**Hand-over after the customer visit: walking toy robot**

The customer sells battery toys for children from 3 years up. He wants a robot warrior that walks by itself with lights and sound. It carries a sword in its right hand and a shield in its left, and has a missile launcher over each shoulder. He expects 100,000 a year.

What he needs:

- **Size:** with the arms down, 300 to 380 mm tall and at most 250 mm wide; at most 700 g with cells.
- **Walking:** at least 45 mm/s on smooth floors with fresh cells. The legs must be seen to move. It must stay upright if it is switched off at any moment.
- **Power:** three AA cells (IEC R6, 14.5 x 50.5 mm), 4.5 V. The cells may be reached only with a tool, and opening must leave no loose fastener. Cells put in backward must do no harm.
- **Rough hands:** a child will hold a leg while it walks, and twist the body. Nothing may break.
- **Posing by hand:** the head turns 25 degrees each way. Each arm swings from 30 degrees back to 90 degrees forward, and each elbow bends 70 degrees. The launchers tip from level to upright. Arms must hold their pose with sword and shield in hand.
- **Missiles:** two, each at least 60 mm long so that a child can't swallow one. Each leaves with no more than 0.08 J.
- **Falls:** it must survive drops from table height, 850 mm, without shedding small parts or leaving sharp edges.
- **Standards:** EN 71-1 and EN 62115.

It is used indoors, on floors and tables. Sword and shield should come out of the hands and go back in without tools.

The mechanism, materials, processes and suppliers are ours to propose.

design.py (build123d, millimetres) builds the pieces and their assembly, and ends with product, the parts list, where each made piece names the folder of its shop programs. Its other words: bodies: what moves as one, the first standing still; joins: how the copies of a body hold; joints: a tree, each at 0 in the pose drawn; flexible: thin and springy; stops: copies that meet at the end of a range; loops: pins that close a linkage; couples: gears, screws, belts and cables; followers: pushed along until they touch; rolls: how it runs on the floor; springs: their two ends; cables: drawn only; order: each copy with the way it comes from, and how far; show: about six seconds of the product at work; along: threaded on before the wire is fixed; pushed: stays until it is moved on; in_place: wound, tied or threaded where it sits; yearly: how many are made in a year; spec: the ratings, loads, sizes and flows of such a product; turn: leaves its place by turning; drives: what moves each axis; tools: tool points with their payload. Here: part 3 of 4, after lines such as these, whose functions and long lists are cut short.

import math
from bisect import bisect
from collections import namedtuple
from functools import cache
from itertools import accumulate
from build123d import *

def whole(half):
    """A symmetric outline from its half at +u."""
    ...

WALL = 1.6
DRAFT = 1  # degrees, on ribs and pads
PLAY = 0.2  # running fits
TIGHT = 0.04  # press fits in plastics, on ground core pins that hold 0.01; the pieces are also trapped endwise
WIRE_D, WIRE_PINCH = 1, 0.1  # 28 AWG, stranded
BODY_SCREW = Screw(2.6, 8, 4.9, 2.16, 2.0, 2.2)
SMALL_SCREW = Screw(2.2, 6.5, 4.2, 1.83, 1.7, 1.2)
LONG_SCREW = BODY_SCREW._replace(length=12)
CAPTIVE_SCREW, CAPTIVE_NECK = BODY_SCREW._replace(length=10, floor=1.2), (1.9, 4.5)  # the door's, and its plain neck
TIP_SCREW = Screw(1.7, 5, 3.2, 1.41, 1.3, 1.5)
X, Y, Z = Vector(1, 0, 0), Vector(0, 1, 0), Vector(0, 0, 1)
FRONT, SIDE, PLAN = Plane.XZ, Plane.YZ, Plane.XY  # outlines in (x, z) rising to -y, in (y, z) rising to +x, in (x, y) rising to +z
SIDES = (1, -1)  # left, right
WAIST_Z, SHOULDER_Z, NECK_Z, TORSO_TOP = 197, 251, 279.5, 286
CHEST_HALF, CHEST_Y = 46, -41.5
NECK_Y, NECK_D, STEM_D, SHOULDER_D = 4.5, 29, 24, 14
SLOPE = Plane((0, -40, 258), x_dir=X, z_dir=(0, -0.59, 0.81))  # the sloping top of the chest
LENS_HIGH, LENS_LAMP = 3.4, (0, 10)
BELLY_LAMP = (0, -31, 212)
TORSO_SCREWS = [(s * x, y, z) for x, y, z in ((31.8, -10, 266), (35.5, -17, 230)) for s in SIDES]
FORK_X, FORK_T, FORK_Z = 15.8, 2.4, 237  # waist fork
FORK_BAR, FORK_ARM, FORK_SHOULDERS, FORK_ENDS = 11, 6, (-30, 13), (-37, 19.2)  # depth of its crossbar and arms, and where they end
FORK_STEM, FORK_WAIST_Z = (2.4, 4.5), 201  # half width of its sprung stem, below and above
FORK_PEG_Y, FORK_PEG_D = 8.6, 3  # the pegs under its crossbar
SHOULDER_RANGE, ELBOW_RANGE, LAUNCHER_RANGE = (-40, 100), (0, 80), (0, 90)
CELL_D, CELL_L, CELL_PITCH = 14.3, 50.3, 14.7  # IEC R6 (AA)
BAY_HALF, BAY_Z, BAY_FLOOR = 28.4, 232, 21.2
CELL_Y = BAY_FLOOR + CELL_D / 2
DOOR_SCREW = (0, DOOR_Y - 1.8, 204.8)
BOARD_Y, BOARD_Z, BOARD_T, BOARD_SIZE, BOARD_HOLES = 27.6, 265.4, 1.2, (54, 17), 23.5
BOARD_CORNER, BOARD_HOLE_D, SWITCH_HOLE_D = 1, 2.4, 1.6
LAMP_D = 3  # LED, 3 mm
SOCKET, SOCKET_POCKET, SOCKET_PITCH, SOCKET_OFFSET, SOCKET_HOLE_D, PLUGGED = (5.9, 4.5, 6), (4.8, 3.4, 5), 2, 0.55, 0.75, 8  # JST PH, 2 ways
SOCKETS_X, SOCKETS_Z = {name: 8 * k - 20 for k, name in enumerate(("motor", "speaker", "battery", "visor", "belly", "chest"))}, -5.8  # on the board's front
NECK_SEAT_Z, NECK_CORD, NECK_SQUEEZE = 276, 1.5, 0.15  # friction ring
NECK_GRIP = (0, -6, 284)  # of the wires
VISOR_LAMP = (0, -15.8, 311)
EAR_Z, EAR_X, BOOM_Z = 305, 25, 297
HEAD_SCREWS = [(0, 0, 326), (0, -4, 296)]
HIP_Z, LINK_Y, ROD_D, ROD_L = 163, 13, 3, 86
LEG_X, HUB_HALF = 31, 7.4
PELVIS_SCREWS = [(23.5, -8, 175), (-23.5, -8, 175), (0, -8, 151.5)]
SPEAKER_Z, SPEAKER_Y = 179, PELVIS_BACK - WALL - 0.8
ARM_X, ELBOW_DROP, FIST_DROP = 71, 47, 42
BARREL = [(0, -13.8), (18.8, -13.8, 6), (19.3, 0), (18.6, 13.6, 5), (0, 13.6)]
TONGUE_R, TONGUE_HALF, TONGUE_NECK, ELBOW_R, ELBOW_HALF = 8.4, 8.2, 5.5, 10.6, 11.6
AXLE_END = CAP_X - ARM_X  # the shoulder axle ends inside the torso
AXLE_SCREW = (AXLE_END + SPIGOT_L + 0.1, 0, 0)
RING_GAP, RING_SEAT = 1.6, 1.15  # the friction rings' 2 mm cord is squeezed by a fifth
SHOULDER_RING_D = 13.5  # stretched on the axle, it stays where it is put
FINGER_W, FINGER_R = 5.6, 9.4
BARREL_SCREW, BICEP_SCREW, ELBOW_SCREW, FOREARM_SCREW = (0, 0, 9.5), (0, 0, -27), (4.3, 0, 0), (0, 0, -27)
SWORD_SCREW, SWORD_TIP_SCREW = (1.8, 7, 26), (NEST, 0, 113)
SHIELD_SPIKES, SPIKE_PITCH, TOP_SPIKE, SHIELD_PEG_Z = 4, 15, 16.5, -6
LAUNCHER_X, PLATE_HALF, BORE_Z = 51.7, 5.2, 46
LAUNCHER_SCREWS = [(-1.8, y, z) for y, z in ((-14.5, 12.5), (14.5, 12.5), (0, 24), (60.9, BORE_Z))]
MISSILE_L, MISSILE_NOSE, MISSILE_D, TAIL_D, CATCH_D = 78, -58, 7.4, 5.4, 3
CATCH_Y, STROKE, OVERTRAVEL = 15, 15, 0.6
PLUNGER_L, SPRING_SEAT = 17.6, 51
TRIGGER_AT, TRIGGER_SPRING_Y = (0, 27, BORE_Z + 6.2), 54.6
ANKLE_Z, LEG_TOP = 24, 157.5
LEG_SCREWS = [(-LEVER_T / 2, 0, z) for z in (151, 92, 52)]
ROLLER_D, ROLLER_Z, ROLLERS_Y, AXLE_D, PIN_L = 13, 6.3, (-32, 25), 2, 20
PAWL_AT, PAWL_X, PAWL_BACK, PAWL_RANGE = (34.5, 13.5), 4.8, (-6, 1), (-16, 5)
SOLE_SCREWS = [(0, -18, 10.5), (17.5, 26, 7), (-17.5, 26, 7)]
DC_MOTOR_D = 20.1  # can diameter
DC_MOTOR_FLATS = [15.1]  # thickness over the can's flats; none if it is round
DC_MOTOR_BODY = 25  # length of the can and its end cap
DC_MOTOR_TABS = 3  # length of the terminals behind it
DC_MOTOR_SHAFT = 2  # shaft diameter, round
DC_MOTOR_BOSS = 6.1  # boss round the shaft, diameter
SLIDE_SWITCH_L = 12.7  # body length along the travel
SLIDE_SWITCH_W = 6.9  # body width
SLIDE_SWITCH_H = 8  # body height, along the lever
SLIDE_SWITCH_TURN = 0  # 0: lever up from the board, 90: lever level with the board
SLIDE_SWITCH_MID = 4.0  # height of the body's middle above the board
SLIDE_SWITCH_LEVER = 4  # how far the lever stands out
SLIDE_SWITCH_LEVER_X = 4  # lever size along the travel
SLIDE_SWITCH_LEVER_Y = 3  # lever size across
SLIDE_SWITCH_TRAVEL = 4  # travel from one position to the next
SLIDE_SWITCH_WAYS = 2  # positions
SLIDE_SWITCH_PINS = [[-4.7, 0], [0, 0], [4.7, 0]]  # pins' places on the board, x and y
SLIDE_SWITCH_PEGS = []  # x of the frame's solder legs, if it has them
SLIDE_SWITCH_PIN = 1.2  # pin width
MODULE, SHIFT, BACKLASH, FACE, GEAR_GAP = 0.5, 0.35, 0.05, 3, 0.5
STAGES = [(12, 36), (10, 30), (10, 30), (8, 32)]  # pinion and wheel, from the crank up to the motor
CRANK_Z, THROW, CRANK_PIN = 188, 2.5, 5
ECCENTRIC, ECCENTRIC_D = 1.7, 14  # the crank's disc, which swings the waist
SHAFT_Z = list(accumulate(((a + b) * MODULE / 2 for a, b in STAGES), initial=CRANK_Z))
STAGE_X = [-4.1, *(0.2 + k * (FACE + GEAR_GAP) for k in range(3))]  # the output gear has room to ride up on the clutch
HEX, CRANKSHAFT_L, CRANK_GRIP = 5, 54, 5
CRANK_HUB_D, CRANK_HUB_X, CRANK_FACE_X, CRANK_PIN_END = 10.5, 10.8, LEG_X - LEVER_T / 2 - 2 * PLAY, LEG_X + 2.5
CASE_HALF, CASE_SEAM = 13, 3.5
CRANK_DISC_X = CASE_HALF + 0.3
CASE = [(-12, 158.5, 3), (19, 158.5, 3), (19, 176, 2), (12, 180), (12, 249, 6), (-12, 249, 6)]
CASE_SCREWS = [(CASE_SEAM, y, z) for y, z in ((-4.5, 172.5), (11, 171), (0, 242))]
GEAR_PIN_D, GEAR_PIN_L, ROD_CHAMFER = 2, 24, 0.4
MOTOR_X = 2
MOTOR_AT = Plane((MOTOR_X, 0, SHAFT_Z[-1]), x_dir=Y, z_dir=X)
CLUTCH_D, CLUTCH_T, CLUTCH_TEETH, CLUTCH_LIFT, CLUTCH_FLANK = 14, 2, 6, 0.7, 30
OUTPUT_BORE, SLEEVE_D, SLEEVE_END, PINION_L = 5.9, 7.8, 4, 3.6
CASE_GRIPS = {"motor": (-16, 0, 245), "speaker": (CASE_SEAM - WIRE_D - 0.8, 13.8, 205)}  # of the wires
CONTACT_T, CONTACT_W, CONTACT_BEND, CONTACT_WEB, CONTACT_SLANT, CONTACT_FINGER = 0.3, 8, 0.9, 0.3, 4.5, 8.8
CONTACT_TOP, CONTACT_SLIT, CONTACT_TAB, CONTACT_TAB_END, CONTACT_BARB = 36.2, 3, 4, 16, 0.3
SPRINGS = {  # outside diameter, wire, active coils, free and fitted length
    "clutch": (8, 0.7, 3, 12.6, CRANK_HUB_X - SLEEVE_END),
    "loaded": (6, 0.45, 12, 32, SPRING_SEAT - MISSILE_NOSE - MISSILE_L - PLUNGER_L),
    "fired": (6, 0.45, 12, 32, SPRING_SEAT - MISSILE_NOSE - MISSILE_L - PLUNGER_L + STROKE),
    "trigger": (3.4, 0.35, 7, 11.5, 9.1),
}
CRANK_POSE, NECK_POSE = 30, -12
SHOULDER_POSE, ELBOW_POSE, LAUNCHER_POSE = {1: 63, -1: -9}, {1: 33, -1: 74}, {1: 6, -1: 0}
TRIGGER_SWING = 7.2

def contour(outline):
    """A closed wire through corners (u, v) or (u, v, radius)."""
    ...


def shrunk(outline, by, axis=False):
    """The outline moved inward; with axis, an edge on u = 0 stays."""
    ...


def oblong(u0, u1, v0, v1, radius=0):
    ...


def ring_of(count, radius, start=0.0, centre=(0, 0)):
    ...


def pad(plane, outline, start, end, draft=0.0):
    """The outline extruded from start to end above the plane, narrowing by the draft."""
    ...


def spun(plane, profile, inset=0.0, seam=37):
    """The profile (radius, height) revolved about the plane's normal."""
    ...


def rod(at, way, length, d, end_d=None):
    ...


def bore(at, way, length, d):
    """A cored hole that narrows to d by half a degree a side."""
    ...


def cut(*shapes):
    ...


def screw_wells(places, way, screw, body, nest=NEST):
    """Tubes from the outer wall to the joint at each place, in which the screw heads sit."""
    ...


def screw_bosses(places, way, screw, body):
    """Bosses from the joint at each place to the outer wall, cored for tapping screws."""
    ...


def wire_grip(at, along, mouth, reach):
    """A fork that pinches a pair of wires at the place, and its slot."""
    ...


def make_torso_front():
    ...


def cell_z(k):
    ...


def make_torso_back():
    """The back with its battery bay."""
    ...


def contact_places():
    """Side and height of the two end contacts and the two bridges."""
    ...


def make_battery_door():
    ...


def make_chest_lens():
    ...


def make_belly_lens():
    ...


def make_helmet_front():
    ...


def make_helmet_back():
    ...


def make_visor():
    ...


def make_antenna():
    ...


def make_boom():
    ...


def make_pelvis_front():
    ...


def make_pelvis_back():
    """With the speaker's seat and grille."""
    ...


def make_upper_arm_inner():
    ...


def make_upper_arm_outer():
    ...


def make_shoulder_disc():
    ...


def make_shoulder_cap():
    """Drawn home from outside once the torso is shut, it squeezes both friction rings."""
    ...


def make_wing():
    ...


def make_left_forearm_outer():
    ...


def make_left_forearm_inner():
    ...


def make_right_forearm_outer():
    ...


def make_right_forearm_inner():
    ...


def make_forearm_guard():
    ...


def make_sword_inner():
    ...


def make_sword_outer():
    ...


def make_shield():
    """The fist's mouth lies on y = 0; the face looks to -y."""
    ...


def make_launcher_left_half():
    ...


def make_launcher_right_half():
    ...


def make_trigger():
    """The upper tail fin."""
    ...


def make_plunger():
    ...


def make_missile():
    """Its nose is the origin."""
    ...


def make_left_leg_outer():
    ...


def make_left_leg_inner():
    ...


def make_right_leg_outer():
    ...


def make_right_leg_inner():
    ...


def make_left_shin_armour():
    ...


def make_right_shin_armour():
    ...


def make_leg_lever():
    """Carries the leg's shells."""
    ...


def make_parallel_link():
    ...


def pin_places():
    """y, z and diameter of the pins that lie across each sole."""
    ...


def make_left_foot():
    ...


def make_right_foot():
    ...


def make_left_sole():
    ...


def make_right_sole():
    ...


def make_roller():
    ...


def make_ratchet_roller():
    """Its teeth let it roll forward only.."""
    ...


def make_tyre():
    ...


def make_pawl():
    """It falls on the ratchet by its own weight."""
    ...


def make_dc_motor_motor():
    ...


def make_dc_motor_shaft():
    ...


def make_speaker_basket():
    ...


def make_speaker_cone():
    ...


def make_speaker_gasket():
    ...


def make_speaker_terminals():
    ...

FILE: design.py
def make_slide_switch_body():
    run = SLIDE_SWITCH_TRAVEL * (SLIDE_SWITCH_WAYS - 1)
    with BuildPart() as body:
        with Locations(Location((0, 0, SLIDE_SWITCH_MID), (SLIDE_SWITCH_TURN, 0, 0))):
            Box(SLIDE_SWITCH_L - 0.4, SLIDE_SWITCH_W - 0.4, SLIDE_SWITCH_H)  # base
            with Locations((0, 0, 0.4)):
                Box(SLIDE_SWITCH_L, SLIDE_SWITCH_W, SLIDE_SWITCH_H - 0.8)  # steel frame folded round it
            with Locations((0, 0, SLIDE_SWITCH_H / 2)):
                Box(SLIDE_SWITCH_LEVER_X + run + 0.2, SLIDE_SWITCH_LEVER_Y + 0.2, 2, mode=Mode.SUBTRACT)
        with Locations(*[(x, y, -1.2) for x, y in SLIDE_SWITCH_PINS]):
            Box(SLIDE_SWITCH_PIN, 0.4, 4)
        for x in SLIDE_SWITCH_PEGS:
            with Locations((x, 0, -1)):
                Box(0.3, 1.1, 4)
    return body.part


def make_slide_switch_lever():
    with BuildPart() as lever:  # drawn at the -x end of its travel
        with Locations(Location((-SLIDE_SWITCH_TRAVEL * (SLIDE_SWITCH_WAYS - 1) / 2, 0, SLIDE_SWITCH_MID), (SLIDE_SWITCH_TURN, 0, 0))):
            with Locations((0, 0, SLIDE_SWITCH_H / 2 - 0.95)):
                Box(SLIDE_SWITCH_LEVER_X, SLIDE_SWITCH_LEVER_Y, SLIDE_SWITCH_LEVER + 0.95, align=(Align.CENTER, Align.CENTER, Align.MIN))
    return lever.part


# ---- Drive, all


def gear_teeth(teeth, shift, x, width, turn=0.0):
    """Involute teeth about the x axis, 20 degree pressure angle; at turn 0 a tooth points up."""
    pitch, pressure = MODULE * teeth / 2, math.radians(20)
    base, root, tip = pitch * math.cos(pressure), pitch - MODULE * (1.25 - shift), pitch + MODULE * (0.9 + shift)
    involute = lambda r: math.tan(a := math.acos(min(base / r, 1))) - a
    half = lambda r: (math.pi / 2 + 2 * shift * math.tan(pressure) - BACKLASH / MODULE) / teeth + involute(pitch) - involute(r)
    low = max(base, root + 0.1)
    edges = []
    for k in range(teeth):
        at = lambda r, side, k=k: SIDE.offset(x).from_local_coords((r * math.cos(a := math.pi / 2 + math.radians(turn) + 2 * math.pi * k / teeth + side * half(r)), r * math.sin(a)))
        for side in SIDES:
            edges += [Edge.make_line(at(root, side), at(low, side)), Edge.make_three_point_arc(at(low, side), at((low + tip) / 2, side), at(tip, side))]
        edges += [Edge.make_line(at(tip, -1), at(tip, 1)), Edge.make_line(at(root, 1), at(root, -1, k + 1))]
    return Solid.extrude(Face(Wire(edges)), X * width)


def hexagon(across_flats):
    return ring_of(6, across_flats / math.sqrt(3))


def cluster_gear(stage):
    """The pinion of a stage with the wheel of the stage above it; x = 0 is the pinion's end."""
    pinion, wheel, length = STAGES[stage][0], STAGES[stage + 1][1], STAGE_X[stage + 1] - STAGE_X[stage]
    with BuildPart() as gear:
        add([gear_teeth(pinion, SHIFT, 0, length, 180), gear_teeth(wheel, -SHIFT, length, FACE, 180 / wheel)])
        cut(rod(-X, X, 10, GEAR_PIN_D + 0.1))
    return gear.part


def make_first_gear():
    return cluster_gear(2)


def make_second_gear():
    return cluster_gear(1)


def make_third_gear():
    return cluster_gear(0)


def make_motor_pinion():
    with BuildPart() as pinion:
        add(gear_teeth(STAGES[3][0], SHIFT, 0, PINION_L, 180))
        cut(rod(-X, X, 6, DC_MOTOR_SHAFT - TIGHT))
    return pinion.part


def clutch_teeth(x, grow=0.0):
    """Ridges that ride over each other at about 0.08 N m when a leg is held."""
    foot = 0.2 + (CLUTCH_LIFT + 0.1 + grow) / math.tan(math.radians(CLUTCH_FLANK))
    ridge = pad(PLAN, [(x + 0.1, -foot), (x - CLUTCH_LIFT - grow, -0.2), (x - CLUTCH_LIFT - grow, 0.2), (x + 0.1, foot)], 3.9 - grow, 6 + grow)
    return [ridge.rotate(Axis.X, 360 * k / CLUTCH_TEETH) for k in range(CLUTCH_TEETH)]


def output_gear_groove():
    x = STAGE_X[0]
    return spun(SIDE, [(4.3, x + WALL), (7, x + WALL), (7.1, x + FACE), (4.2, x + FACE)])


def make_output_gear():
    """It turns and slides on a round bore, so no torque hinders it from lifting out of the clutch."""
    x = STAGE_X[0]
    with BuildPart() as gear:
        add(gear_teeth(STAGES[0][1], -SHIFT, x, FACE, 180 / STAGES[0][1]))
        add(rod((x + FACE, 0, 0), X, SLEEVE_END - x - FACE, SLEEVE_D + 0.1, SLEEVE_D))  # sleeve, on which the spring bears
        add(clutch_teeth(x))
        cut(rod(-X * 6, X, 12, OUTPUT_BORE), rod((x, 0, 0), X, 0.5, OUTPUT_BORE + 0.8, OUTPUT_BORE - 0.2), output_gear_groove())
    return gear.part


def hexagon_mouth(x, way):
    """The lead-in of a seat that runs that way from x."""
    return pad(SIDE, hexagon(HEX + 0.8), x - 0.1 * way, x + 0.8 * way, 30)


def make_clutch():
    """It is pressed on the hexagon until its hub meets the right crank, and never slides."""
    x = STAGE_X[0]
    with BuildPart() as clutch:
        add([rod((x, 0, 0), -X, CLUTCH_T, CLUTCH_D), rod((x - CLUTCH_T, 0, 0), -X, x - CLUTCH_T + CRANK_HUB_X, 8.6, 8.5)])
        cut(*clutch_teeth(x, 0.03), pad(SIDE, hexagon(HEX - TIGHT), -12, 0), hexagon_mouth(x, -1))
    return clutch.part


def crank_socket():
    """It tapers down to a press fit on the shaft's end."""
    seat, end = hexagon(HEX - TIGHT), CRANKSHAFT_L / 2
    return pad(SIDE, seat, end - CRANK_GRIP, end).fuse(pad(SIDE, seat, end - CRANK_GRIP, CRANK_HUB_X - 1, -0.55), hexagon_mouth(CRANK_HUB_X, 1))


def make_crank():
    """Its pin stands above the shaft, its disc below. The barrel and the shaft in it reach up to the leg lever, so the pin is short."""
    disc_end = CRANK_DISC_X + 4.2
    pin = [(0, CRANK_FACE_X - 1), (CRANK_PIN / 2, CRANK_FACE_X - 1), (CRANK_PIN / 2 - 0.05, CRANK_PIN_END - 0.8), (CRANK_PIN / 2 - 0.8, CRANK_PIN_END), (0, CRANK_PIN_END)]
    with BuildPart() as crank:
        add(rod((CRANK_HUB_X, 0, 0), X, CRANK_DISC_X - CRANK_HUB_X, CRANK_HUB_D))
        add(rod((CRANK_DISC_X, 0, -ECCENTRIC), X, disc_end - CRANK_DISC_X, ECCENTRIC_D, ECCENTRIC_D - 0.08))
        add(rod((disc_end, 0, 0), X, CRANK_FACE_X - disc_end, CRANK_HUB_D - 0.1, CRANK_HUB_D - 0.35))
        add(spun(SIDE.shift_origin((0, 0, THROW)), pin))
        cut(crank_socket(), bore((CRANK_PIN_END, 0, THROW), -X, CRANK_PIN_END - CRANK_FACE_X, 1.7))
    return crank.part


def make_crankshaft():
    with BuildPart() as shaft:
        with BuildSketch(SIDE):
            RegularPolygon(HEX / 2, 6, major_radius=False)
        extrude(amount=CRANKSHAFT_L / 2, both=True)
    return shaft.part


def make_hip_rod():
    with BuildPart() as hip_rod:
        Cylinder(ROD_D / 2, ROD_L, rotation=(0, 90, 0))
        chamfer(hip_rod.edges().filter_by(GeomType.CIRCLE), ROD_CHAMFER)
    return hip_rod.part


def motor_outline(grow=0.0):
    r, flat = DC_MOTOR_D / 2 + grow, DC_MOTOR_FLATS[0] / 2 + grow
    reach = math.sqrt(r * r - flat * flat)
    corners = [(s * reach, t * flat) for s, t in ((1, -1), (1, 1), (-1, 1), (-1, -1))]
    return Wire([Edge.make_three_point_arc(corners[0], (r, 0), corners[1]), Edge.make_line(*corners[1:3]), Edge.make_three_point_arc(corners[2], (-r, 0), corners[3]), Edge.make_line(corners[3], corners[0])])


def motor_cup(grow, start, end):
    plane = SIDE.shift_origin((0, 0, SHAFT_Z[-1]))
    return Solid.make_loft([plane.offset(start) * motor_outline(grow + (start - end) / 100), plane.offset(end) * motor_outline(grow)], ruled=True)


@cache
def gearbox_skin(side):
    with BuildPart() as skin:
        add(pad(SIDE, CASE, CASE_SEAM, side * CASE_HALF, DRAFT))
        add([rod((side * (CASE_HALF - 1), y, HIP_Z), X * side, LEG_X - HUB_HALF - PLAY - CASE_HALF + 1, 7, 6.6) for y in (0, LINK_Y)])
        if side > 0:  # the waist fork rests on these pegs until the torso takes it
            add([rod((CASE_HALF - 1, s * FORK_PEG_Y, FORK_Z - (FORK_BAR + FORK_PEG_D) / 2 - 0.25), X, 5.6, FORK_PEG_D, FORK_PEG_D - 0.15) for s in SIDES])
        else:
            add(motor_cup(1.3, 1 - CASE_HALF, MOTOR_X - DC_MOTOR_BODY - 1.3))
            fork, slot = wire_grip(CASE_GRIPS["motor"], Y, -X, 4)
            _, y, z = CASE_GRIPS["speaker"]
            add([fork.cut(slot), pad(SIDE, oblong(11, y + 2, z - 0.9, z + 0.9), CASE_SEAM, CASE_SEAM - 5, DRAFT)])
    return skin.part

def motor_hood(end):
    """Its bore takes the motor's boss and sets the first centre distance; it is open below for the first gear."""
    start, r, z = MOTOR_X + PLAY, DC_MOTOR_BOSS / 2 + 0.03, SHAFT_Z[-1]
    tube = spun(SIDE.shift_origin((0, 0, z)), [(r + 0.25, start), (r + 1.3, start), (r + 1.5, end), (r - 0.12, end), (r, start + 0.25)], seam=270)
    return tube.cut(rod((start, 0, SHAFT_Z[-2]), X, end - start, 17.5, 17.2))


def gearbox_half(side):
    floor = CASE_HALF - WALL
    inner = pad(SIDE, shrunk(CASE, WALL / 2), CASE_SEAM - side * 2, side * (CASE_HALF - WALL / 2))
    thrust = [STAGE_X[k] - 0.1 if side < 0 else (STAGE_X[1] + FACE + 0.2, floor - 0.9, floor - 0.9)[k] for k in range(3)]
    with BuildPart() as half:
        add(gearbox_skin(side))
        cut(pad(SIDE, shrunk(CASE, 1.4), CASE_SEAM - side, side * floor, DRAFT))
        add([rod((x, 0, z), X * side, abs(side * (floor + 0.2) - x), 4.05, 4.35) for x, z in zip(thrust, SHAFT_Z[1:])])  # bosses for the gear pins
        cut(*[bore((x, 0, z), X * side, abs(side * (GEAR_PIN_L / 2 + 0.05) - x), GEAR_PIN_D - 0.02) for x, z in zip(thrust, SHAFT_Z[1:])])
        cut(rod((0, 0, CRANK_Z), X * side, 20, CRANK_HUB_D + 0.15), *[bore((side * (floor - 1), y, HIP_Z), X * side, 13.2, ROD_D - TIGHT) for y in (0, LINK_Y)])
        if side < 0:
            cut(motor_cup(0.03, 1 - floor, MOTOR_X - DC_MOTOR_BODY))
            cut(pad(SIDE, oblong(-8, 8, SHAFT_Z[-1] - 3.4, SHAFT_Z[-1] + 3.4, 1), -20, -30))  # window for the terminals
            cut(wire_grip(CASE_GRIPS["speaker"], Z, X, 3)[1])
            screw_bosses(CASE_SCREWS, -X, BODY_SCREW, inner)
        else:
            add(motor_hood(floor + 0.2))
            add(pad(SIDE, oblong(-1.2, 1.2, SHAFT_Z[2] - 4, SHAFT_Z[2] - 1.3), STAGE_X[2] + FACE + 0.2, floor + 0.2, -0.6))  # takes the second gear's end thrust
            screw_wells(CASE_SCREWS, X, BODY_SCREW, inner)
    return half.part


def make_gearbox_case():
    return gearbox_half(-1)


def make_gearbox_lid():
    return gearbox_half(1)


def make_waist_fork():
    """Its slot runs on the left crank's disc, and its crossbar is shut in between the torso's halves. The stem springs if the torso is held or forced."""
    gap, half, slot, root = ECCENTRIC_D / 2 + 0.32, 10, 2 * ECCENTRIC + 0.6, FORK_Z - FORK_BAR / 2
    (front, back), (nose, tail), (below, above) = FORK_SHOULDERS, FORK_ENDS, FORK_STEM
    with BuildPart() as fork:
        with BuildSketch(SIDE.offset(FORK_X)):
            with Locations(((front + back) / 2, FORK_Z)):
                Rectangle(back - front, FORK_BAR)
            with Locations(((nose + tail) / 2, FORK_Z)):
                RectangleRounded(tail - nose, FORK_ARM, 1.5)
            add(Face(contour(whole([(6, CRANK_Z + 8), (below, FORK_WAIST_Z, 4), (above, root, 1.2), (above + 2, root), (above + 2, FORK_Z)]))))  # stem
            with Locations((0, CRANK_Z)):
                SlotCenterToCenter(slot, 2 * half, rotation=90)
                SlotCenterToCenter(slot, 2 * gap, rotation=90, mode=Mode.SUBTRACT)
        extrude(amount=FORK_T / 2, both=True)
    return fork.part


# ---- Electrics and bought parts, all


def contact_barb():
    """It bites into the side of the slot in the bay's floor."""
    return [(BAY_FLOOR - 1.9, CONTACT_TAB / 2), (BAY_FLOOR - 0.8, CONTACT_TAB / 2 + CONTACT_BARB), (BAY_FLOOR - 0.7, CONTACT_TAB / 2)]


def contact(fingers):
    """A strip folded back over the bay's end wall (x = 0), with a solder tab through the floor and a finger for each cell."""
    t, r, slant = CONTACT_T, CONTACT_BEND, math.radians(CONTACT_SLANT)
    across = 2 * (r + t) + CONTACT_WEB
    knee = Vector(-across + r + t, CONTACT_TOP - r - t)
    out, down = Vector(-math.cos(slant), math.sin(slant)), Vector(-math.sin(slant), -math.cos(slant))
    corner = lambda radius: knee + Y * radius - X * radius * math.tan((math.pi / 2 - slant) / 2)
    tip = lambda radius: knee + out * radius + down * CONTACT_FINGER
    strip = [(0, CONTACT_TAB_END), (0, CONTACT_TOP, r + t), (*tuple(corner(r + t))[:2], r + t), tuple(tip(r + t))[:2], tuple(tip(r))[:2], (*tuple(corner(r))[:2], r), (-t, CONTACT_TOP - t, r), (-t, CONTACT_TAB_END)]
    half = (CONTACT_W + (fingers - 1) * CELL_PITCH) / 2
    with BuildPart() as part:
        add(pad(PLAN, strip, -half, half))
        cut(*[pad(SIDE, [(y, s * z) for y, z in ((0, CONTACT_TAB / 2), *contact_barb(), (BAY_FLOOR, CONTACT_TAB / 2), (BAY_FLOOR, 20), (0, 20))], -1, 1) for s in SIDES])
        if fingers > 1:
            cut(pad(SIDE, oblong(20, 40, CONTACT_W - half, half - CONTACT_W), -5, -2 * t), pad(SIDE, oblong(CONTACT_TOP - CONTACT_SLIT, 40, CONTACT_W - half, half - CONTACT_W), -5, 1))
    return part.part


def make_end_contact():
    return contact(1)


def make_bridge_contact():
    return contact(2)


def make_board():
    with BuildPart() as board:
        with BuildSketch():
            RectangleRounded(*BOARD_SIZE, BOARD_CORNER)
            with GridLocations(2 * BOARD_HOLES, 0, 2, 1):
                Circle(BOARD_HOLE_D / 2, mode=Mode.SUBTRACT)
            with Locations(*[tuple(pin) for pin in SLIDE_SWITCH_PINS]):
                Circle(SWITCH_HOLE_D / 2, mode=Mode.SUBTRACT)
            with Locations(*[(x, -SOCKETS_Z) for x in SOCKETS_X.values()]), GridLocations(SOCKET_PITCH, 0, 2, 1):
                Circle(SOCKET_HOLE_D / 2, mode=Mode.SUBTRACT)
        extrude(amount=BOARD_T)
    return board.part


def make_socket():
    """JST B2B-PH-K; the origin lies between its pins, on the board."""
    standing = Align.CENTER, Align.CENTER, Align.MIN
    with BuildPart() as socket:
        with Locations((0, SOCKET_OFFSET, 0)):
            Box(*SOCKET, align=standing)
        with Locations((0, SOCKET_OFFSET, SOCKET[2] - SOCKET_POCKET[2])):
            Box(*SOCKET_POCKET, align=standing, mode=Mode.SUBTRACT)
        with Locations((0, 0, -3.4)), GridLocations(SOCKET_PITCH, 0, 2, 1):
            Box(0.5, 0.5, 3.4, align=standing)
    return socket.part


def make_plug():
    """JST PHR-2, as it sits in the socket."""
    standing, (wide, deep, high) = (Align.CENTER, Align.CENTER, Align.MIN), SOCKET_POCKET
    with BuildPart() as plug:
        with Locations((0, SOCKET_OFFSET, SOCKET[2] - high)):
            Box(wide + TIGHT, deep + TIGHT, high, align=standing)
        with Locations((0, SOCKET_OFFSET, SOCKET[2])):
            Box(SOCKET[0] - 0.1, SOCKET[1], PLUGGED - SOCKET[2], align=standing)
    return plug.part


def make_lamp():
    with BuildPart() as lamp:
        add(spun(PLAN, [(0, 0), (1.9, 0), (1.9, 1), (LAMP_D / 2, 1), (LAMP_D / 2, 5.2, 1.45), (0, 5.2)]))
        with GridLocations(2.5, 0, 2, 1):
            Box(0.5, 0.5, 4, align=(Align.CENTER, Align.CENTER, Align.MAX))
    return lamp.part


def make_cell():
    with BuildPart() as cell:
        add(spun(PLAN, [(0, 0), (CELL_D / 2, 0, 0.5), (CELL_D / 2, CELL_L - 1.2, 0.5), (2.55, CELL_L - 1.2), (2.55, CELL_L), (0, CELL_L)]))
    return cell.part


def tapping_screw(screw):
    r, head = screw.d / 2, screw.head / 2
    with BuildPart() as part:
        add(spun(PLAN, [(0, -screw.length), (0.2 * r, -screw.length), (r, 0.8 * screw.d - screw.length), (r, 0), (head, 0), (head, 0.55 * screw.high), (0.67 * head, screw.high), (0, screw.high)]))
        with Locations((0, 0, screw.high)):
            for turn in (0, 90):
                Box(head * 1.1, 0.5, screw.high, rotation=(0, 0, turn), mode=Mode.SUBTRACT)
    return part.part


def make_body_screw():
    return tapping_screw(BODY_SCREW)


def make_small_screw():
    return tapping_screw(SMALL_SCREW)


def make_long_screw():
    return tapping_screw(LONG_SCREW)


def make_tip_screw():
    return tapping_screw(TIP_SCREW)


def make_door_screw():
    d, length = CAPTIVE_NECK
    with BuildPart() as screw:
        add(tapping_screw(CAPTIVE_SCREW))
        cut(spun(PLAN, oblong(d / 2, d, -length, 0)))
    return screw.part


def dowel(d, length):
    with BuildPart() as pin:
        Cylinder(d / 2, length, align=(Align.CENTER, Align.CENTER, Align.MIN))
        chamfer(pin.edges().filter_by(GeomType.CIRCLE), d / 10)
    return pin.part


def make_gear_pin():
    return dowel(GEAR_PIN_D, GEAR_PIN_L)


def make_axle():
    return dowel(AXLE_D, PIN_L)


def make_ankle_pin():
    return dowel(ROD_D, PIN_L)


def o_ring(bore, cord):
    with BuildPart() as ring:
        Torus((bore + cord) / 2, cord / 2)
    return ring.part


def make_shoulder_ring():
    return o_ring(SHOULDER_RING_D, 2)


def make_neck_ring():
    return o_ring(STEM_D, NECK_CORD)


def make_elbow_ring():
    return o_ring(8, 2)


def coil(kind):
    outer, wire, _, _, length = SPRINGS[kind]
    with BuildPart() as spring:
        with BuildSketch():
            Circle(outer / 2)
            Circle(outer / 2 - wire, mode=Mode.SUBTRACT)
        extrude(amount=length)
    return spring.part


def make_clutch_spring():
    return coil("clutch")


def make_loaded_launcher_spring():
    return coil("loaded")


def make_fired_launcher_spring():
    return coil("fired")


def make_trigger_spring():
    return coil("trigger")


# ---- Where the links stand


def crank_at(side):
    return Pos(0, 0, CRANK_Z) * Rot(X=CRANK_POSE) * Rot(Y=0 if side > 0 else 180)


def stride(side):
    pin = (crank_at(side) * Pos(0, 0, THROW)).position
    return math.degrees(math.atan2(-pin.Y, pin.Z - HIP_Z))


def leg_at(side, y=0):
    return Pos(side * LEG_X, y, HIP_Z) * Rot(X=stride(side)) * Pos(0, 0, -HIP_Z)


def foot_at(side):
    return Pos((leg_at(side) * Pos(0, 0, ANKLE_Z)).position - Z * ANKLE_Z)


def roller_at(side, k):
    return foot_at(side) * Pos(0, ROLLERS_Y[k], ROLLER_Z)


def arm_at(side):
    return TORSO * Pos(side * ARM_X, 0, SHOULDER_Z) * Rot(X=-SHOULDER_POSE[side])


def forearm_at(side):
    return arm_at(side) * Pos(0, 0, -ELBOW_DROP) * Rot(X=-ELBOW_POSE[side])


def launcher_at(side):
    return TORSO * Pos(side * LAUNCHER_X, 0, SHOULDER_Z) * Rot(X=-LAUNCHER_POSE[side])


def outward(side):
    """Turns a piece that both arms share so that its +x points away from the body."""
    return Rot(Z=0 if side > 0 else 180)


def facing(at, way):
    return Plane(at, z_dir=way).location


def seated(at, way, screw):
    """A screw in its well."""
    return facing(Vector(at) + way * screw.floor, way)


def socket_at(name):
    return TORSO * Plane((SOCKETS_X[name], BOARD_Y - BOARD_T, BOARD_Z + SOCKETS_Z), x_dir=X, z_dir=-Y).location


def plunger_y(side):
    return MISSILE_NOSE + MISSILE_L - (0 if side > 0 else STROKE)


TORSO = Rot(Z=math.degrees(math.asin(ECCENTRIC * math.sin(math.radians(CRANK_POSE)) / FORK_X)))
HEAD = TORSO * Pos(0, NECK_Y, 0) * Rot(Z=NECK_POSE)
BOARD = TORSO * Plane((0, BOARD_Y - BOARD_T, BOARD_Z), x_dir=X, z_dir=Y).location
SPEAKER = Plane((0, SPEAKER_Y, SPEAKER_Z), x_dir=X, z_dir=Y).location
SWORD = forearm_at(-1) * Pos(0, 0, -FIST_DROP) * Rot(X=90)
SHIELD_AT = forearm_at(1) * Pos(0, 0, -FIST_DROP - FINGER_R - 0.6) * Rot(X=90) * Pos(0, 0, -SHIELD_PEG_Z)
LAMPS = {
    "chest": TORSO * SLOPE.location * Pos(*LENS_LAMP, -3.2),
    "belly": TORSO * Plane(Vector(BELLY_LAMP) + Y, x_dir=X, z_dir=-Y).location,
    "visor": HEAD * Plane(Vector(VISOR_LAMP) + Y, x_dir=X, z_dir=-Y).location,
}

if __name__ == "__main__":
    screw, small_screw = make_body_screw(), make_small_screw()
    shared = {f.__name__[5:]: f() for f in (
        make_hip_rod, make_crank, make_gear_pin, make_leg_lever, make_parallel_link, make_roller, make_ratchet_roller, make_tyre, make_pawl, make_axle, make_ankle_pin, make_end_contact,
        make_bridge_contact, make_cell, make_lamp, make_upper_arm_inner, make_upper_arm_outer, make_shoulder_disc, make_shoulder_cap, make_shoulder_ring, make_elbow_ring, make_wing,
        make_forearm_guard, make_launcher_left_half, make_launcher_right_half, make_trigger, make_plunger, make_trigger_spring, make_long_screw, make_socket, make_plug)}
    assembly = Compound(children=[
        make_pelvis_front(),  # Pelvis front-1
        make_pelvis_back(),  # Pelvis back-1
        *[seated(at, Y, BODY_SCREW) * screw for at in PELVIS_SCREWS],  # Body screw
        SPEAKER * make_speaker_basket(),  # Speaker basket-1
        SPEAKER * make_speaker_cone(),  # Speaker cone-1
        SPEAKER * make_speaker_gasket(),  # Speaker gasket-1
        SPEAKER * make_speaker_terminals(),  # Speaker terminals-1
        make_gearbox_case(),  # Gearbox case-1
        make_gearbox_lid(),  # Gearbox lid-1
        *[seated(at, X, BODY_SCREW) * screw for at in CASE_SCREWS],  # Body screw
        MOTOR_AT.location * make_dc_motor_motor(),  # Motor-1
        MOTOR_AT.location * make_dc_motor_shaft(),  # Motor shaft-1
        Pos(STAGE_X[3], 0, SHAFT_Z[4]) * make_motor_pinion(),  # Motor pinion-1
        Pos(STAGE_X[2], 0, SHAFT_Z[3]) * make_first_gear(),  # First gear-1
        Pos(STAGE_X[1], 0, SHAFT_Z[2]) * make_second_gear(),  # Second gear-1
        Pos(STAGE_X[0], 0, SHAFT_Z[1]) * make_third_gear(),  # Third gear-1
        *[facing((-GEAR_PIN_L / 2, 0, z), X) * shared["gear_pin"] for z in SHAFT_Z[1:4]],  # Gear pin
        crank_at(1) * make_output_gear(),  # Output gear-1
        crank_at(1) * make_clutch(),  # Clutch-1
        facing((SLEEVE_END, 0, CRANK_Z), X) * make_clutch_spring(),  # Clutch spring-1
        crank_at(1) * make_crankshaft(),  # Crankshaft-1
        *[crank_at(s) * shared["crank"] for s in SIDES],  # Crank
        *[Pos(0, y, HIP_Z) * shared["hip_rod"] for y in (0, LINK_Y)],  # Hip rod
        *[leg_at(s) * shared["leg_lever"] for s in SIDES],  # Leg lever
        *[leg_at(s, LINK_Y) * shared["parallel_link"] for s in SIDES],  # Parallel link
        leg_at(1) * make_left_leg_outer(),  # Left leg outer-1
        leg_at(1) * make_left_leg_inner(),  # Left leg inner-1
        leg_at(1) * make_left_shin_armour(),  # Left shin armour-1
        leg_at(-1) * make_right_leg_outer(),  # Right leg outer-1
        leg_at(-1) * make_right_leg_inner(),  # Right leg inner-1
        leg_at(-1) * make_right_shin_armour(),  # Right shin armour-1
        *[leg_at(s) * outward(s) * seated(at, -X, BODY_SCREW) * screw for s in SIDES for at in LEG_SCREWS],  # Body screw
        foot_at(1) * make_left_foot(),  # Left foot-1
        foot_at(1) * make_left_sole(),  # Left sole-1
        foot_at(-1) * make_right_foot(),  # Right foot-1
        foot_at(-1) * make_right_sole(),  # Right sole-1
        *[foot_at(s) * seated(at, -Z, BODY_SCREW) * screw for s in SIDES for at in SOLE_SCREWS],  # Body screw
        *[roller_at(s, 0) * shared["roller"] for s in SIDES],  # Roller
        *[roller_at(s, 1) * shared["ratchet_roller"] for s in SIDES],  # Ratchet roller
        *[roller_at(s, 1) * shared["tyre"] for s in SIDES],  # Tyre
        *[foot_at(s) * Pos(0, *PAWL_AT) * shared["pawl"] for s in SIDES],  # Pawl
        *[foot_at(s) * facing((-PIN_L / 2, y, z), X) * shared["axle"] for s in SIDES for y, z, _ in pin_places()[:3]],  # Axle
        *[foot_at(s) * facing((-PIN_L / 2, y, z), X) * shared["ankle_pin"] for s in SIDES for y, z, _ in pin_places()[3:]],  # Ankle pin
        TORSO * make_waist_fork(),  # Waist fork-1
        TORSO * make_torso_front(),  # Torso front-1
        TORSO * make_torso_back(),  # Torso back-1
        *[TORSO * seated(at, Y, BODY_SCREW) * screw for at in TORSO_SCREWS],  # Body screw
        TORSO * SLOPE.location * make_chest_lens(),  # Chest lens-1
        TORSO * make_belly_lens(),  # Belly lens-1
        *[at * shared["lamp"] for at in LAMPS.values()],  # LED
        BOARD * make_board(),  # Board-1
        BOARD * Pos(0, 0, BOARD_T) * make_slide_switch_body(),  # Switch body-1
        BOARD * Pos(0, 0, BOARD_T) * make_slide_switch_lever(),  # Switch lever-1
        *[socket_at(name) * shared["socket"] for name in SOCKETS_X],  # Socket
        *[socket_at(name) * shared["plug"] for name in SOCKETS_X],  # Plug
        *[BOARD * facing((s * BOARD_HOLES, 0, 0), -Z) * small_screw for s in SIDES],  # Small screw
        *[TORSO * Pos(s * BAY_HALF, 0, z) * Rot(Y=0 if s > 0 else 180) * shared["end_contact"] for s, z in contact_places()[:2]],  # End contact
        *[TORSO * Pos(s * BAY_HALF, 0, z) * Rot(Y=0 if s > 0 else 180) * shared["bridge_contact"] for s, z in contact_places()[2:]],  # Bridge contact
        *[TORSO * facing((-s * CELL_L / 2, CELL_Y, cell_z(k)), X * s) * shared["cell"] for k, s in enumerate((1, -1, 1))],  # Cell
        TORSO * make_battery_door(),  # Battery door-1
        TORSO * seated(DOOR_SCREW, Y, CAPTIVE_SCREW) * make_door_screw(),  # Door screw-1
        HEAD * make_helmet_front(),  # Helmet front-1
        HEAD * make_helmet_back(),  # Helmet back-1
        HEAD * Pos(0, 0, NECK_SEAT_Z + NECK_CORD / 2) * make_neck_ring(),  # Neck ring-1
        HEAD * make_visor(),  # Visor-1
        HEAD * make_antenna(),  # Antenna-1
        HEAD * Pos(0, 0, BOOM_Z) * make_boom(),  # Boom-1
        *[HEAD * seated(at, Y, BODY_SCREW) * screw for at in HEAD_SCREWS],  # Body screw
        *[arm_at(s) * outward(s) * shared["upper_arm_inner"] for s in SIDES],  # Upper arm inner
        *[arm_at(s) * outward(s) * shared["upper_arm_outer"] for s in SIDES],  # Upper arm outer
        *[arm_at(s) * outward(s) * Plane((BARREL[-1][1], 0, 0), x_dir=-Z, z_dir=X).location * shared["shoulder_disc"] for s in SIDES],  # Shoulder disc
        *[arm_at(s) * outward(s) * shared["wing"] for s in SIDES],  # Wing
        *[arm_at(s) * outward(s) * Pos(AXLE_END, 0, 0) * shared["shoulder_cap"] for s in SIDES],  # Shoulder cap
        *[TORSO * facing((s * x, 0, SHOULDER_Z), X) * shared["shoulder_ring"] for s in SIDES for x in (CHEST_HALF - WALL - 0.8, CHEST_HALF + 0.8)],  # Shoulder ring
        *[arm_at(s) * outward(s) * at * screw for s in SIDES for at in (seated(BARREL_SCREW, X, BODY_SCREW), seated(BICEP_SCREW, -X, BODY_SCREW))],  # Body screw
        *[arm_at(s) * outward(s) * seated(AXLE_SCREW, X, LONG_SCREW) * shared["long_screw"] for s in SIDES],  # Long screw
        forearm_at(1) * make_left_forearm_outer(),  # Left forearm outer-1
        forearm_at(1) * make_left_forearm_inner(),  # Left forearm inner-1
        forearm_at(-1) * make_right_forearm_outer(),  # Right forearm outer-1
        forearm_at(-1) * make_right_forearm_inner(),  # Right forearm inner-1
        *[forearm_at(s) * outward(s) * shared["forearm_guard"] for s in SIDES],  # Forearm guard
        *[forearm_at(s) * facing((-s * (TONGUE_HALF + RING_GAP / 2), 0, 0), X) * shared["elbow_ring"] for s in SIDES],  # Elbow ring
        *[forearm_at(s) * outward(s) * seated(at, -X, BODY_SCREW) * screw for s in SIDES for at in (ELBOW_SCREW, FOREARM_SCREW)],  # Body screw
        SWORD * make_sword_inner(),  # Sword inner-1
        SWORD * make_sword_outer(),  # Sword outer-1
        SWORD * seated(SWORD_SCREW, X, SMALL_SCREW) * small_screw,  # Small screw
        SWORD * seated(SWORD_TIP_SCREW, X, TIP_SCREW) * make_tip_screw(),  # Tip screw-1
        SHIELD_AT * make_shield(),  # Shield-1
        *[launcher_at(s) * shared["launcher_left_half"] for s in SIDES],  # Launcher left half
        *[launcher_at(s) * shared["launcher_right_half"] for s in SIDES],  # Launcher right half
        *[launcher_at(s) * seated(at, -X, SMALL_SCREW) * small_screw for s in SIDES for at in LAUNCHER_SCREWS],  # Small screw
        *[launcher_at(s) * shared["trigger"] for s in SIDES],  # Trigger
        *[launcher_at(s) * Pos(0, TRIGGER_SPRING_Y, BORE_Z - 3.7) * shared["trigger_spring"] for s in SIDES],  # Trigger spring
        *[launcher_at(s) * Pos(0, plunger_y(s), BORE_Z) * shared["plunger"] for s in SIDES],  # Plunger
        launcher_at(1) * facing((0, SPRING_SEAT, BORE_Z), -Y) * make_loaded_launcher_spring(),  # Loaded launcher spring-1
        launcher_at(-1) * facing((0, SPRING_SEAT, BORE_Z), -Y) * make_fired_launcher_spring(),  # Fired launcher spring-1
        launcher_at(1) * Pos(0, MISSILE_NOSE, BORE_Z) * make_missile(),  # Missile-1
    ])


# ---- The product

HAND = {1: "left", -1: "right"}
NUMBER = {1: 1, -1: 2}
WHITE, NAVY, GREY, BLACK, AMBER, NATURAL = "#f1f0ea plastic", "#182742 plastic", "#8a8c92 plastic", "black plastic", "#c8700f clear", "#e8e4d4 plastic"
MADE = {
    ("ABS", WHITE): ["Torso front", "Torso back", "Battery door", "Pelvis front", "Pelvis back", "Wing", "Forearm guard", "Left shin armour", "Right shin armour"],
    ("ABS", NAVY): ["Helmet front", "Helmet back", "Upper arm inner", "Upper arm outer", "Left forearm outer", "Left forearm inner", "Right forearm outer", "Right forearm inner", "Launcher left half",
                    "Launcher right half", "Trigger", "Left leg outer", "Left leg inner", "Right leg outer", "Right leg inner", "Left foot", "Right foot"],
    ("ABS", GREY): ["Sword inner", "Sword outer", "Shield"],
    ("ABS", BLACK): ["Left sole", "Right sole", "Gearbox case", "Gearbox lid", "Leg lever", "Parallel link", "Waist fork", "Roller"],
    ("PP", GREY): ["Missile"],
    ("TPU", GREY): ["Antenna", "Boom"],
    ("PS", AMBER): ["Chest lens", "Belly lens", "Visor", "Shoulder disc"],
    ("acetal (POM)", NATURAL): ["Motor pinion", "Second gear", "Output gear", "Crank", "Plunger", "Ratchet roller", "Shoulder cap"],
    ("PA6", NATURAL): ["First gear", "Third gear", "Clutch", "Pawl"],
    ("rubber", "black rubber"): ["Tyre"],
    ("steel C45", "steel"): ["Crankshaft", "Hip rod"],
    ("spring steel", "steel"): ["Clutch spring", "Loaded launcher spring", "Fired launcher spring", "Trigger spring"],
    ("phosphor bronze", "nickel"): ["End contact", "Bridge contact"],
    ("FR4", "green"): ["Board"],
}
MOTOR = "small brushed DC motor 130, 6 V, 12500 rpm"
SWITCH = "slide switch SPDT, 12.7 x 6.9, 4 mm travel, lever 4"
LOUDSPEAKER = "small loudspeaker 28 x 5, 8 ohm, 0.5 W"
SPEAKER_PARTS = ["Speaker basket-1", "Speaker cone-1", "Speaker gasket-1", "Speaker terminals-1"]
BOUGHT = {
    "Body screw": {"bought": "TAPPING 2.6x8"},
    "Small screw": {"bought": "TAPPING 2.2x6.5"},
    "Long screw": {"bought": "TAPPING 2.6x12"},
    "Tip screw": {"bought": "TAPPING 1.7x5"},
    "Door screw": {"bought": "captive tapping screw 2.6 x 10, pan head, neck 1.9 x 4.5", "material": "steel", "finish": "zinc steel", "grams": 0.5,
                   "threads": [{"male": True, "d": CAPTIVE_SCREW.d, "pitch": -1, "from": [0, 0, -CAPTIVE_NECK[1]], "to": [0, 0, -CAPTIVE_SCREW.length]}]},
    "Gear pin": {"bought": "ISO2338 2x24"},
    "Axle": {"bought": "ISO2338 2x20"},
    "Ankle pin": {"bought": "ISO2338 3x20"},
    "Shoulder ring": {"bought": "ORING 13.5x2"},
    "Neck ring": {"bought": "ORING 24x1.5"},
    "Elbow ring": {"bought": "ORING 8x2"},
    "Cell": {"bought": "CELL AA"},
    "LED": {"bought": "LED 3"},
    "Socket": {"bought": "pin header JST B2B-PH-K, 2 ways, 2 A", "material": "nylon", "finish": NATURAL, "grams": 0.12},
    "Plug": {"bought": "plug JST PHR-2 with crimp contacts, 2 ways, 2 A", "material": "nylon", "finish": NATURAL, "grams": 0.12},
    "Motor": {"bought": MOTOR, "material": "steel", "finish": "zinc steel", "grams": 16.6},
    "Motor shaft": {"bought": MOTOR, "material": "steel", "finish": "steel", "grams": 0.27},
    "Switch body": {"bought": SWITCH, "material": "zinc steel", "finish": "zinc steel", "grams": 1.54},
    "Switch lever": {"bought": SWITCH, "material": "pom", "finish": BLACK, "grams": 0.3},
    "Speaker basket": {"bought": LOUDSPEAKER, "material": "zinc steel", "finish": "zinc steel", "grams": 5.2},
    "Speaker cone": {"bought": LOUDSPEAKER, "material": "paper or polyester film", "finish": "black", "grams": 0.16, "flexible": True},
    "Speaker gasket": {"bought": LOUDSPEAKER, "material": "grey board", "finish": "grey", "grams": 0.08},
    "Speaker terminals": {"bought": LOUDSPEAKER, "material": "epoxy board with solder pads", "finish": "green", "grams": 0.03},
}


def spot(place, *point):
    return [round(v, 3) for v in (place * Pos(*point)).position]


def heading(place, way):
    return [round(v, 5) for v in (Rot(*place.orientation) * Pos(way)).position]


def copies(name, first, count):
    return [f"{name}-{first + k}" for k in range(count)]


def own(side, *names):
    """The copy on that side: of a handed piece where the name has a *, else of a piece that both sides share."""
    return [f"{name.replace('*', HAND[side].title())}-{1 if '*' in name else NUMBER[side]}" for name in names]


def of_side(side, name, first, count):
    return copies(name, first + count * (side < 0), count)


def joint(name, on, place, at, axis, span=None, pose=0, kind="hinge", **words):
    entry = {"name": name, "type": kind, "on": on, "moves": name, "at": spot(place, *at), "axis": heading(place, axis), **words}
    return {**entry, "range": [round(v - pose, 2) for v in span]} if span else entry


def stops(name, span, pose, *pairs):
    return [{"joint": name, "at": round(v - pose, 2), "between": pair} for v, pair in zip(span, pairs)]


def put(names, way=None, travel=0, place=Location()):
    return {"put": names, "from": heading(place, way), "travel": travel} if way else {"put": names}


def side_bodies(s):
    hand, rings, arm_screws = HAND[s], of_side(s, "Shoulder ring", 1, 2), of_side(s, "Body screw", 25, 2) + own(s, "Long screw")
    held = ["Shield-1"] if s > 0 else ["Sword inner-1", "Sword outer-1", "Small screw-3", "Tip screw-1"]
    return {
        f"{hand} hip": own(s, "Leg lever", "* leg outer", "* leg inner", "* shin armour") + of_side(s, "Body screw", 7, 3),
        f"{hand} link": own(s, "Parallel link"),
        f"{hand} ankle": own(s, "* foot", "* sole") + of_side(s, "Body screw", 13, 3) + of_side(s, "Axle", 1, 3) + of_side(s, "Ankle pin", 1, 2),
        f"{hand} toe roller": own(s, "Roller"),
        f"{hand} heel roller": own(s, "Ratchet roller", "Tyre"),
        f"{hand} pawl": own(s, "Pawl"),
        f"{hand} shoulder": own(s, "Upper arm inner", "Upper arm outer", "Shoulder disc", "Wing", "Shoulder cap") + rings[:1] + arm_screws,
        f"{hand} elbow": own(s, "* forearm outer", "* forearm inner", "Forearm guard", "Elbow ring") + of_side(s, "Body screw", 29, 2) + held,
        f"{hand} launcher": own(s, "Launcher left half", "Launcher right half", "Trigger spring") + rings[1:] + of_side(s, "Small screw", 4, 4) + [LAUNCHER_SPRING[s]],
        f"{hand} trigger": own(s, "Trigger"),
        f"{hand} plunger": own(s, "Plunger"),
    }


def side_joints(s):
    hand, foot, launcher = HAND[s], foot_at(s), launcher_at(s)
    inner_ring, outer_ring = of_side(s, "Shoulder ring", 1, 2)
    first = lambda moves: {"after": moves} if s > 0 else {}  # so that the shield passes hip and missile
    swing = math.degrees(math.asin(THROW / (CRANK_Z - HIP_Z)))
    return [
        joint(f"{hand} hip", "frame", leg_at(s), (0, 0, HIP_Z), X, (-swing, swing), stride(s)),
        joint(f"{hand} link", "frame", leg_at(s, LINK_Y), (0, 0, HIP_Z), X, (-swing, swing), stride(s)),
        joint(f"{hand} ankle", f"{hand} hip", foot, (0, 0, ANKLE_Z), -X, (-swing, swing), stride(s)),
        joint(f"{hand} toe roller", f"{hand} ankle", roller_at(s, 0), (0, 0, 0), X),
        joint(f"{hand} heel roller", f"{hand} ankle", roller_at(s, 1), (0, 0, 0), X),
        joint(f"{hand} pawl", f"{hand} ankle", foot, (0, *PAWL_AT), X, PAWL_RANGE),
        joint(f"{hand} shoulder", "waist", arm_at(s), (0, 0, 0), -X, SHOULDER_RANGE, SHOULDER_POSE[s], holds_by=[inner_ring, "Torso back-1"], **first({"left launcher": 60, "left elbow": 46})),
        joint(f"{hand} elbow", f"{hand} shoulder", forearm_at(s), (0, 0, 0), -X, ELBOW_RANGE, ELBOW_POSE[s], holds_by=own(s, "Elbow ring", "Upper arm inner"), **first({"left launcher": 60})),
        joint(f"{hand} launcher", "waist", launcher, (0, 0, 0), -X, LAUNCHER_RANGE, LAUNCHER_POSE[s], holds_by=[outer_ring, "Torso back-1"]),
        joint(f"{hand} trigger", f"{hand} launcher", launcher, TRIGGER_AT, -X, (0, TRIGGER_SWING)),
        joint(f"{hand} plunger", f"{hand} launcher", launcher, (0, plunger_y(s), BORE_Z), -Y, (-OVERTRAVEL, STROKE), STROKE * (s < 0), "slide"),
    ]


def side_stops(s):
    hand, (cap, forearm, arm, plunger, trigger, shell) = HAND[s], own(s, "Shoulder cap", "* forearm outer", "Upper arm outer", "Plunger", "Trigger", "Launcher left half")
    inner_shell = own(s, "Launcher right half" if s > 0 else "Launcher left half")[0]
    return [
        *stops(f"{hand} shoulder", SHOULDER_RANGE, SHOULDER_POSE[s], [cap, "Torso front-1"], [cap, "Torso back-1"]),
        *stops(f"{hand} elbow", ELBOW_RANGE, ELBOW_POSE[s], [forearm, arm], [forearm, arm]),
        *stops(f"{hand} launcher", LAUNCHER_RANGE, LAUNCHER_POSE[s], [inner_shell, "Torso back-1"], [inner_shell, "Torso back-1"]),
        *stops(f"{hand} pawl", PAWL_RANGE, 0, own(s, "Pawl", "* foot")),
        *stops(f"{hand} trigger", (0, TRIGGER_SWING), 0, [trigger, shell], [trigger, shell]),
        *stops(f"{hand} plunger", (-OVERTRAVEL, STROKE), STROKE * (s < 0), [plunger, shell], [plunger, shell]),
    ]


def side_joins(s):
    cemented = [("Shoulder disc", "Upper arm outer"), ("Forearm guard", "* forearm outer"), ("* shin armour", "* leg outer"), ("* shin armour", "* leg inner"), ("Wing", "Upper arm inner"), ("Wing", "Upper arm outer")]
    held = ["Shield-1"] if s > 0 else ["Sword outer-1", "Sword inner-1"]
    pressed = [own(s, "Tyre", "Ratchet roller"), [*own(s, "Crank"), "Crankshaft-1"]]
    snapped = zip(held, own(s, "* forearm outer", "* forearm inner"))
    return [*[[*pair, "press"] for pair in pressed], *[[*pair, "snap"] for pair in snapped], *[[*own(s, *pair), "glue"] for pair in cemented]]


def side_springs(s):
    hand, at, y = HAND[s], launcher_at(s), TRIGGER_SPRING_Y
    return [
        {"copy": LAUNCHER_SPRING[s], "from": [f"{hand} launcher", spot(at, 0, SPRING_SEAT, BORE_Z)], "to": [f"{hand} plunger", spot(at, 0, plunger_y(s) + PLUNGER_L, BORE_Z)]},
        {"copy": own(s, "Trigger spring")[0], "from": [f"{hand} launcher", spot(at, 0, y, BORE_Z - 3.7)], "to": [f"{hand} trigger", spot(at, 0, y, BORE_Z - 3.7 + SPRINGS["trigger"][4])]},
    ]


def leg_order(s):
    """Foot and sole each grip their pins, and the foot's opening holds lever and link upright."""
    hand, leg, out = HAND[s], leg_at(s), X * s
    on_pin = lambda pin, first, *more: {"group": f"{hand} {first.lower()} on its pin", "steps": [put(own(s, first)), *[put([copy], -X, 25) for copy in [*own(s, *more), pin]]]}
    steps, sole = [put(own(s, "* foot"))], [put(own(s, "* sole"))]
    for part, pin in zip(("Leg lever", "Parallel link"), of_side(s, "Ankle pin", 1, 2)):
        steps += [on_pin(pin, part), {"put": [f"@{hand} {part.lower()} on its pin"], "path": [[0, 0, -2], heading(leg, -Z * 200)]}]
    for parts, pin in zip((["Roller"], ["Ratchet roller", "Tyre"], ["Pawl"]), of_side(s, "Axle", 1, 3)):
        sole += [on_pin(pin, *parts), put([f"@{hand} {parts[0].lower()} on its pin"], Z, 30)]
    steps += [{"group": f"{hand} sole", "steps": sole}, put([f"@{hand} sole"], -Z, 30), put(of_side(s, "Body screw", 13, 3), -Z, 15)]
    steps += [put(own(s, "* leg outer"), out, 30), put(own(s, "* leg inner"), -out, 30), put(of_side(s, "Body screw", 7, 3), -out, 25), put(own(s, "* shin armour"), -Y, 70, leg)]
    return [{"group": f"{hand} leg", "steps": steps}, put([f"@{hand} leg"], out, 45)]

def arm_order(s):
    hand, out = HAND[s], X * s
    (upper, lower), (inner_ring, outer_ring) = of_side(s, "Body screw", 25, 2), of_side(s, "Shoulder ring", 1, 2)
    along = lambda names, way, travel=30: put(names, way, travel, TORSO)
    launcher = [put(own(s, "Launcher left half")), {"group": f"{hand} plunger and spring", "steps": [put(own(s, "Plunger")), put([LAUNCHER_SPRING[s]], Y, 35, launcher_at(s))]}, along([f"@{hand} plunger and spring"], -X)]
    launcher += [{"group": f"{hand} trigger and spring", "steps": [put(own(s, "Trigger")), put(own(s, "Trigger spring"), -Z, 15, launcher_at(s))]}, along([f"@{hand} trigger and spring"], -X)]
    launcher += [along(["Missile-1"], -X)] * (s > 0) + [along(own(s, "Launcher right half"), -X), along(of_side(s, "Small screw", 4, 4), -X, 15)]
    steps = [put(own(s, "Upper arm inner")), along(own(s, "Upper arm outer"), out), along([upper], out), along([lower], -out)]
    steps += [along(own(s, "Elbow ring"), -out, 10), along(own(s, "* forearm inner"), -out), along(own(s, "* forearm outer"), out), along(of_side(s, "Body screw", 29, 2), -out), along(own(s, "Forearm guard"), out)]
    steps += [put(own(s, "Wing"), Z, 45, arm_at(s)), {"group": f"{hand} launcher", "steps": launcher}, along([f"@{hand} launcher"], -out)]
    # Cap and inner ring stand 1.5 mm short of home, which leaves 2.3 mm between the rings for the torso's 1.6 mm wall
    steps += [along([copy], -out, 15) for copy in (outer_ring, inner_ring, *own(s, "Shoulder cap"))]
    return [{"group": f"{hand} arm", "steps": steps}, put([f"@{hand} arm"], -Y, 180, TORSO)]


def shoulder_order(s):
    """Only when the torso is shut does the long screw squeeze the rings."""
    return [put(own(s, "Long screw"), X * s, 60, TORSO), put(own(s, "Shoulder disc"), X * s, 30, TORSO)]


def plug_in(*names):
    return put([PLUG_OF[name] for name in names], -Y, 8, TORSO)


def leads(s):
    """The plus (1) or minus (-1) wires, each from a terminal past points (body, place, point, direction) to its plug."""
    frame, side = Location(), s * WIRE_D / 2
    via = lambda *pairs: [("waist", TORSO, p, d) for p, d in pairs]
    lamp = lambda body, name: (body, LAMPS[name], (1.25 * s, 0, -4), -Z)
    grip = lambda body, at, place, mouth, way: (body, place, Vector(at) + mouth * side, way)

    def hank(y, x=-8, z=237, r=13):
        """A spare turn in the chest, which lets the torso's front lie beside the robot while it is plugged in."""
        return via(*[((x + u, y + side + 0.6 * k, z - v), (-v, 0, -u)) for k, (u, v) in enumerate(ring_of(4, r, 90) + [(0, r)])])

    tab = ("waist", TORSO, (s * (BAY_HALF - CONTACT_T / 2), CONTACT_TAB_END + 0.5, cell_z(1 + s)), -Y)
    terminal = ("frame", MOTOR_AT.location, (0.33 * DC_MOTOR_D * s, 0, -DC_MOTOR_BODY - DC_MOTOR_TABS), (0, 1, -1))
    routes = {
        "battery": [tab, *(via(((22, 9, 252), (-2, 0, 1)), ((0, 8, 258), (-2, 1, 1))) if s > 0 else via(((-27, 12, 224), Z), ((-24, 13, 249), (1, 0, 2)), ((-6, 12, 254), (2, 0, 1))))],
        "motor": [terminal, ("frame", frame, (-29 + s, 5 * s + 2, 239), (0, 1, 3)), ("frame", frame, (-23 + s, 7 + s, 245), X), grip("frame", CASE_GRIPS["motor"], frame, X, -Y),
                  ("frame", frame, (-18, -12 - s, 252), Z), *via(((-20 - side, -3, 260 + side), Y))],
        "speaker": [("frame", SPEAKER, (1.35 * s, -8.9, -3.9), -Z), grip("frame", CASE_GRIPS["speaker"], frame, X, Z),
                    *via(((-3 + side, 15.5, 241), Z), ((-7 + side, 3, 253), -Y), ((-12, -3 - s, 258), Z), ((-12 - side, 6, 262 + side), Y))],
        "belly": [lamp("waist", "belly"), *via(((side, -20 + side, 218), (-1, 0, 2))), *hank(-20), *via(((-16, -16 + s, 253), (1, 1, 1)), ((12 - side, -2, 257 - side), (1, 3, 0)))],
        "chest": [lamp("waist", "chest"), *via(((8 + side, -31 + side, 246), (1, 0, -3))), *hank(-29), *via(((-16, -24 + s, 255), (1, 1, 1)), ((20 - side, -6, 261 - side), (1, 2, 0)))],
        "visor": [lamp("neck", "visor"), ("neck", HEAD, (5.5 * s, -5, 297), -Z), grip("neck", NECK_GRIP, HEAD, Y, -Z), *via(((2, -4 + s, 268), -Z), ((4 - side, 4, 262 + side), Y))],
    }
    ends = {name: ("waist", socket_at(name), (-s * SOCKET_PITCH / 2, 0, PLUGGED), -Z) for name in routes}
    return [{"d": WIRE_D, "finish": f"{'red' if s > 0 else 'black'} plastic",
             "through": [[body, spot(place, *point), heading(place, Vector(way).normalized())] for body, place, point, way in (*route, ends[name])]} for name, route in routes.items()]


SOCKET_OF, PLUG_OF = (dict(zip(SOCKETS_X, copies(piece, 1, len(SOCKETS_X)))) for piece in ("Socket", "Plug"))
LAUNCHER_SPRING = {1: "Loaded launcher spring-1", -1: "Fired launcher spring-1"}
CONTACTS = [*copies("End contact", 1, 2), *copies("Bridge contact", 1, 2)]
TRAIN = [("crank", "Output gear-1"), ("third gear", "Third gear-1"), ("second gear", "Second gear-1"), ("first gear", "First gear-1"), ("rotor", "Motor pinion-1")]
STEP = 4 * (HIP_Z - ANKLE_Z) * THROW / (CRANK_Z - HIP_Z)  # walked in a turn of the crank; the ratchets lose up to 7 mm of it

product = {
    "name": "Walking toy robot with sword, shield and shoulder launchers",
    "yearly": 100000,
    "pieces": {**{name: {"folder": name.lower().replace(" ", "_"), "material": material, "finish": finish, **({"flexible": True} if "contact" in name else {})} for (material, finish), names in MADE.items() for name in names}, **BOUGHT},
    "bodies": {
        "frame": ["Pelvis front-1", "Pelvis back-1", "Gearbox case-1", "Gearbox lid-1", "Motor-1", *SPEAKER_PARTS, *copies("Hip rod", 1, 2), *copies("Gear pin", 1, 3), *copies("Body screw", 1, 6)],
        "crank": ["Crankshaft-1", "Crank-1", "Crank-2", "Output gear-1", "Clutch-1", "Clutch spring-1"],
        **{name: [gear] for name, gear in TRAIN[1:4]},
        "rotor": ["Motor shaft-1", "Motor pinion-1"],
        "waist": ["Torso front-1", "Torso back-1", "Waist fork-1", "Chest lens-1", "Belly lens-1", "LED-1", "LED-2", "Board-1", "Switch body-1", "Battery door-1", "Door screw-1", *copies("Body screw", 19, 4), *copies("Small screw", 1, 2),
                  *SOCKET_OF.values(), *PLUG_OF.values(), *CONTACTS, *copies("Cell", 1, 3)],
        "switch": ["Switch lever-1"],
        "neck": ["Helmet front-1", "Helmet back-1", "Neck ring-1", "Visor-1", "LED-3", "Antenna-1", "Boom-1", *copies("Body screw", 23, 2)],
        **side_bodies(1),
        **side_bodies(-1),
        "missile": ["Missile-1"],
    },
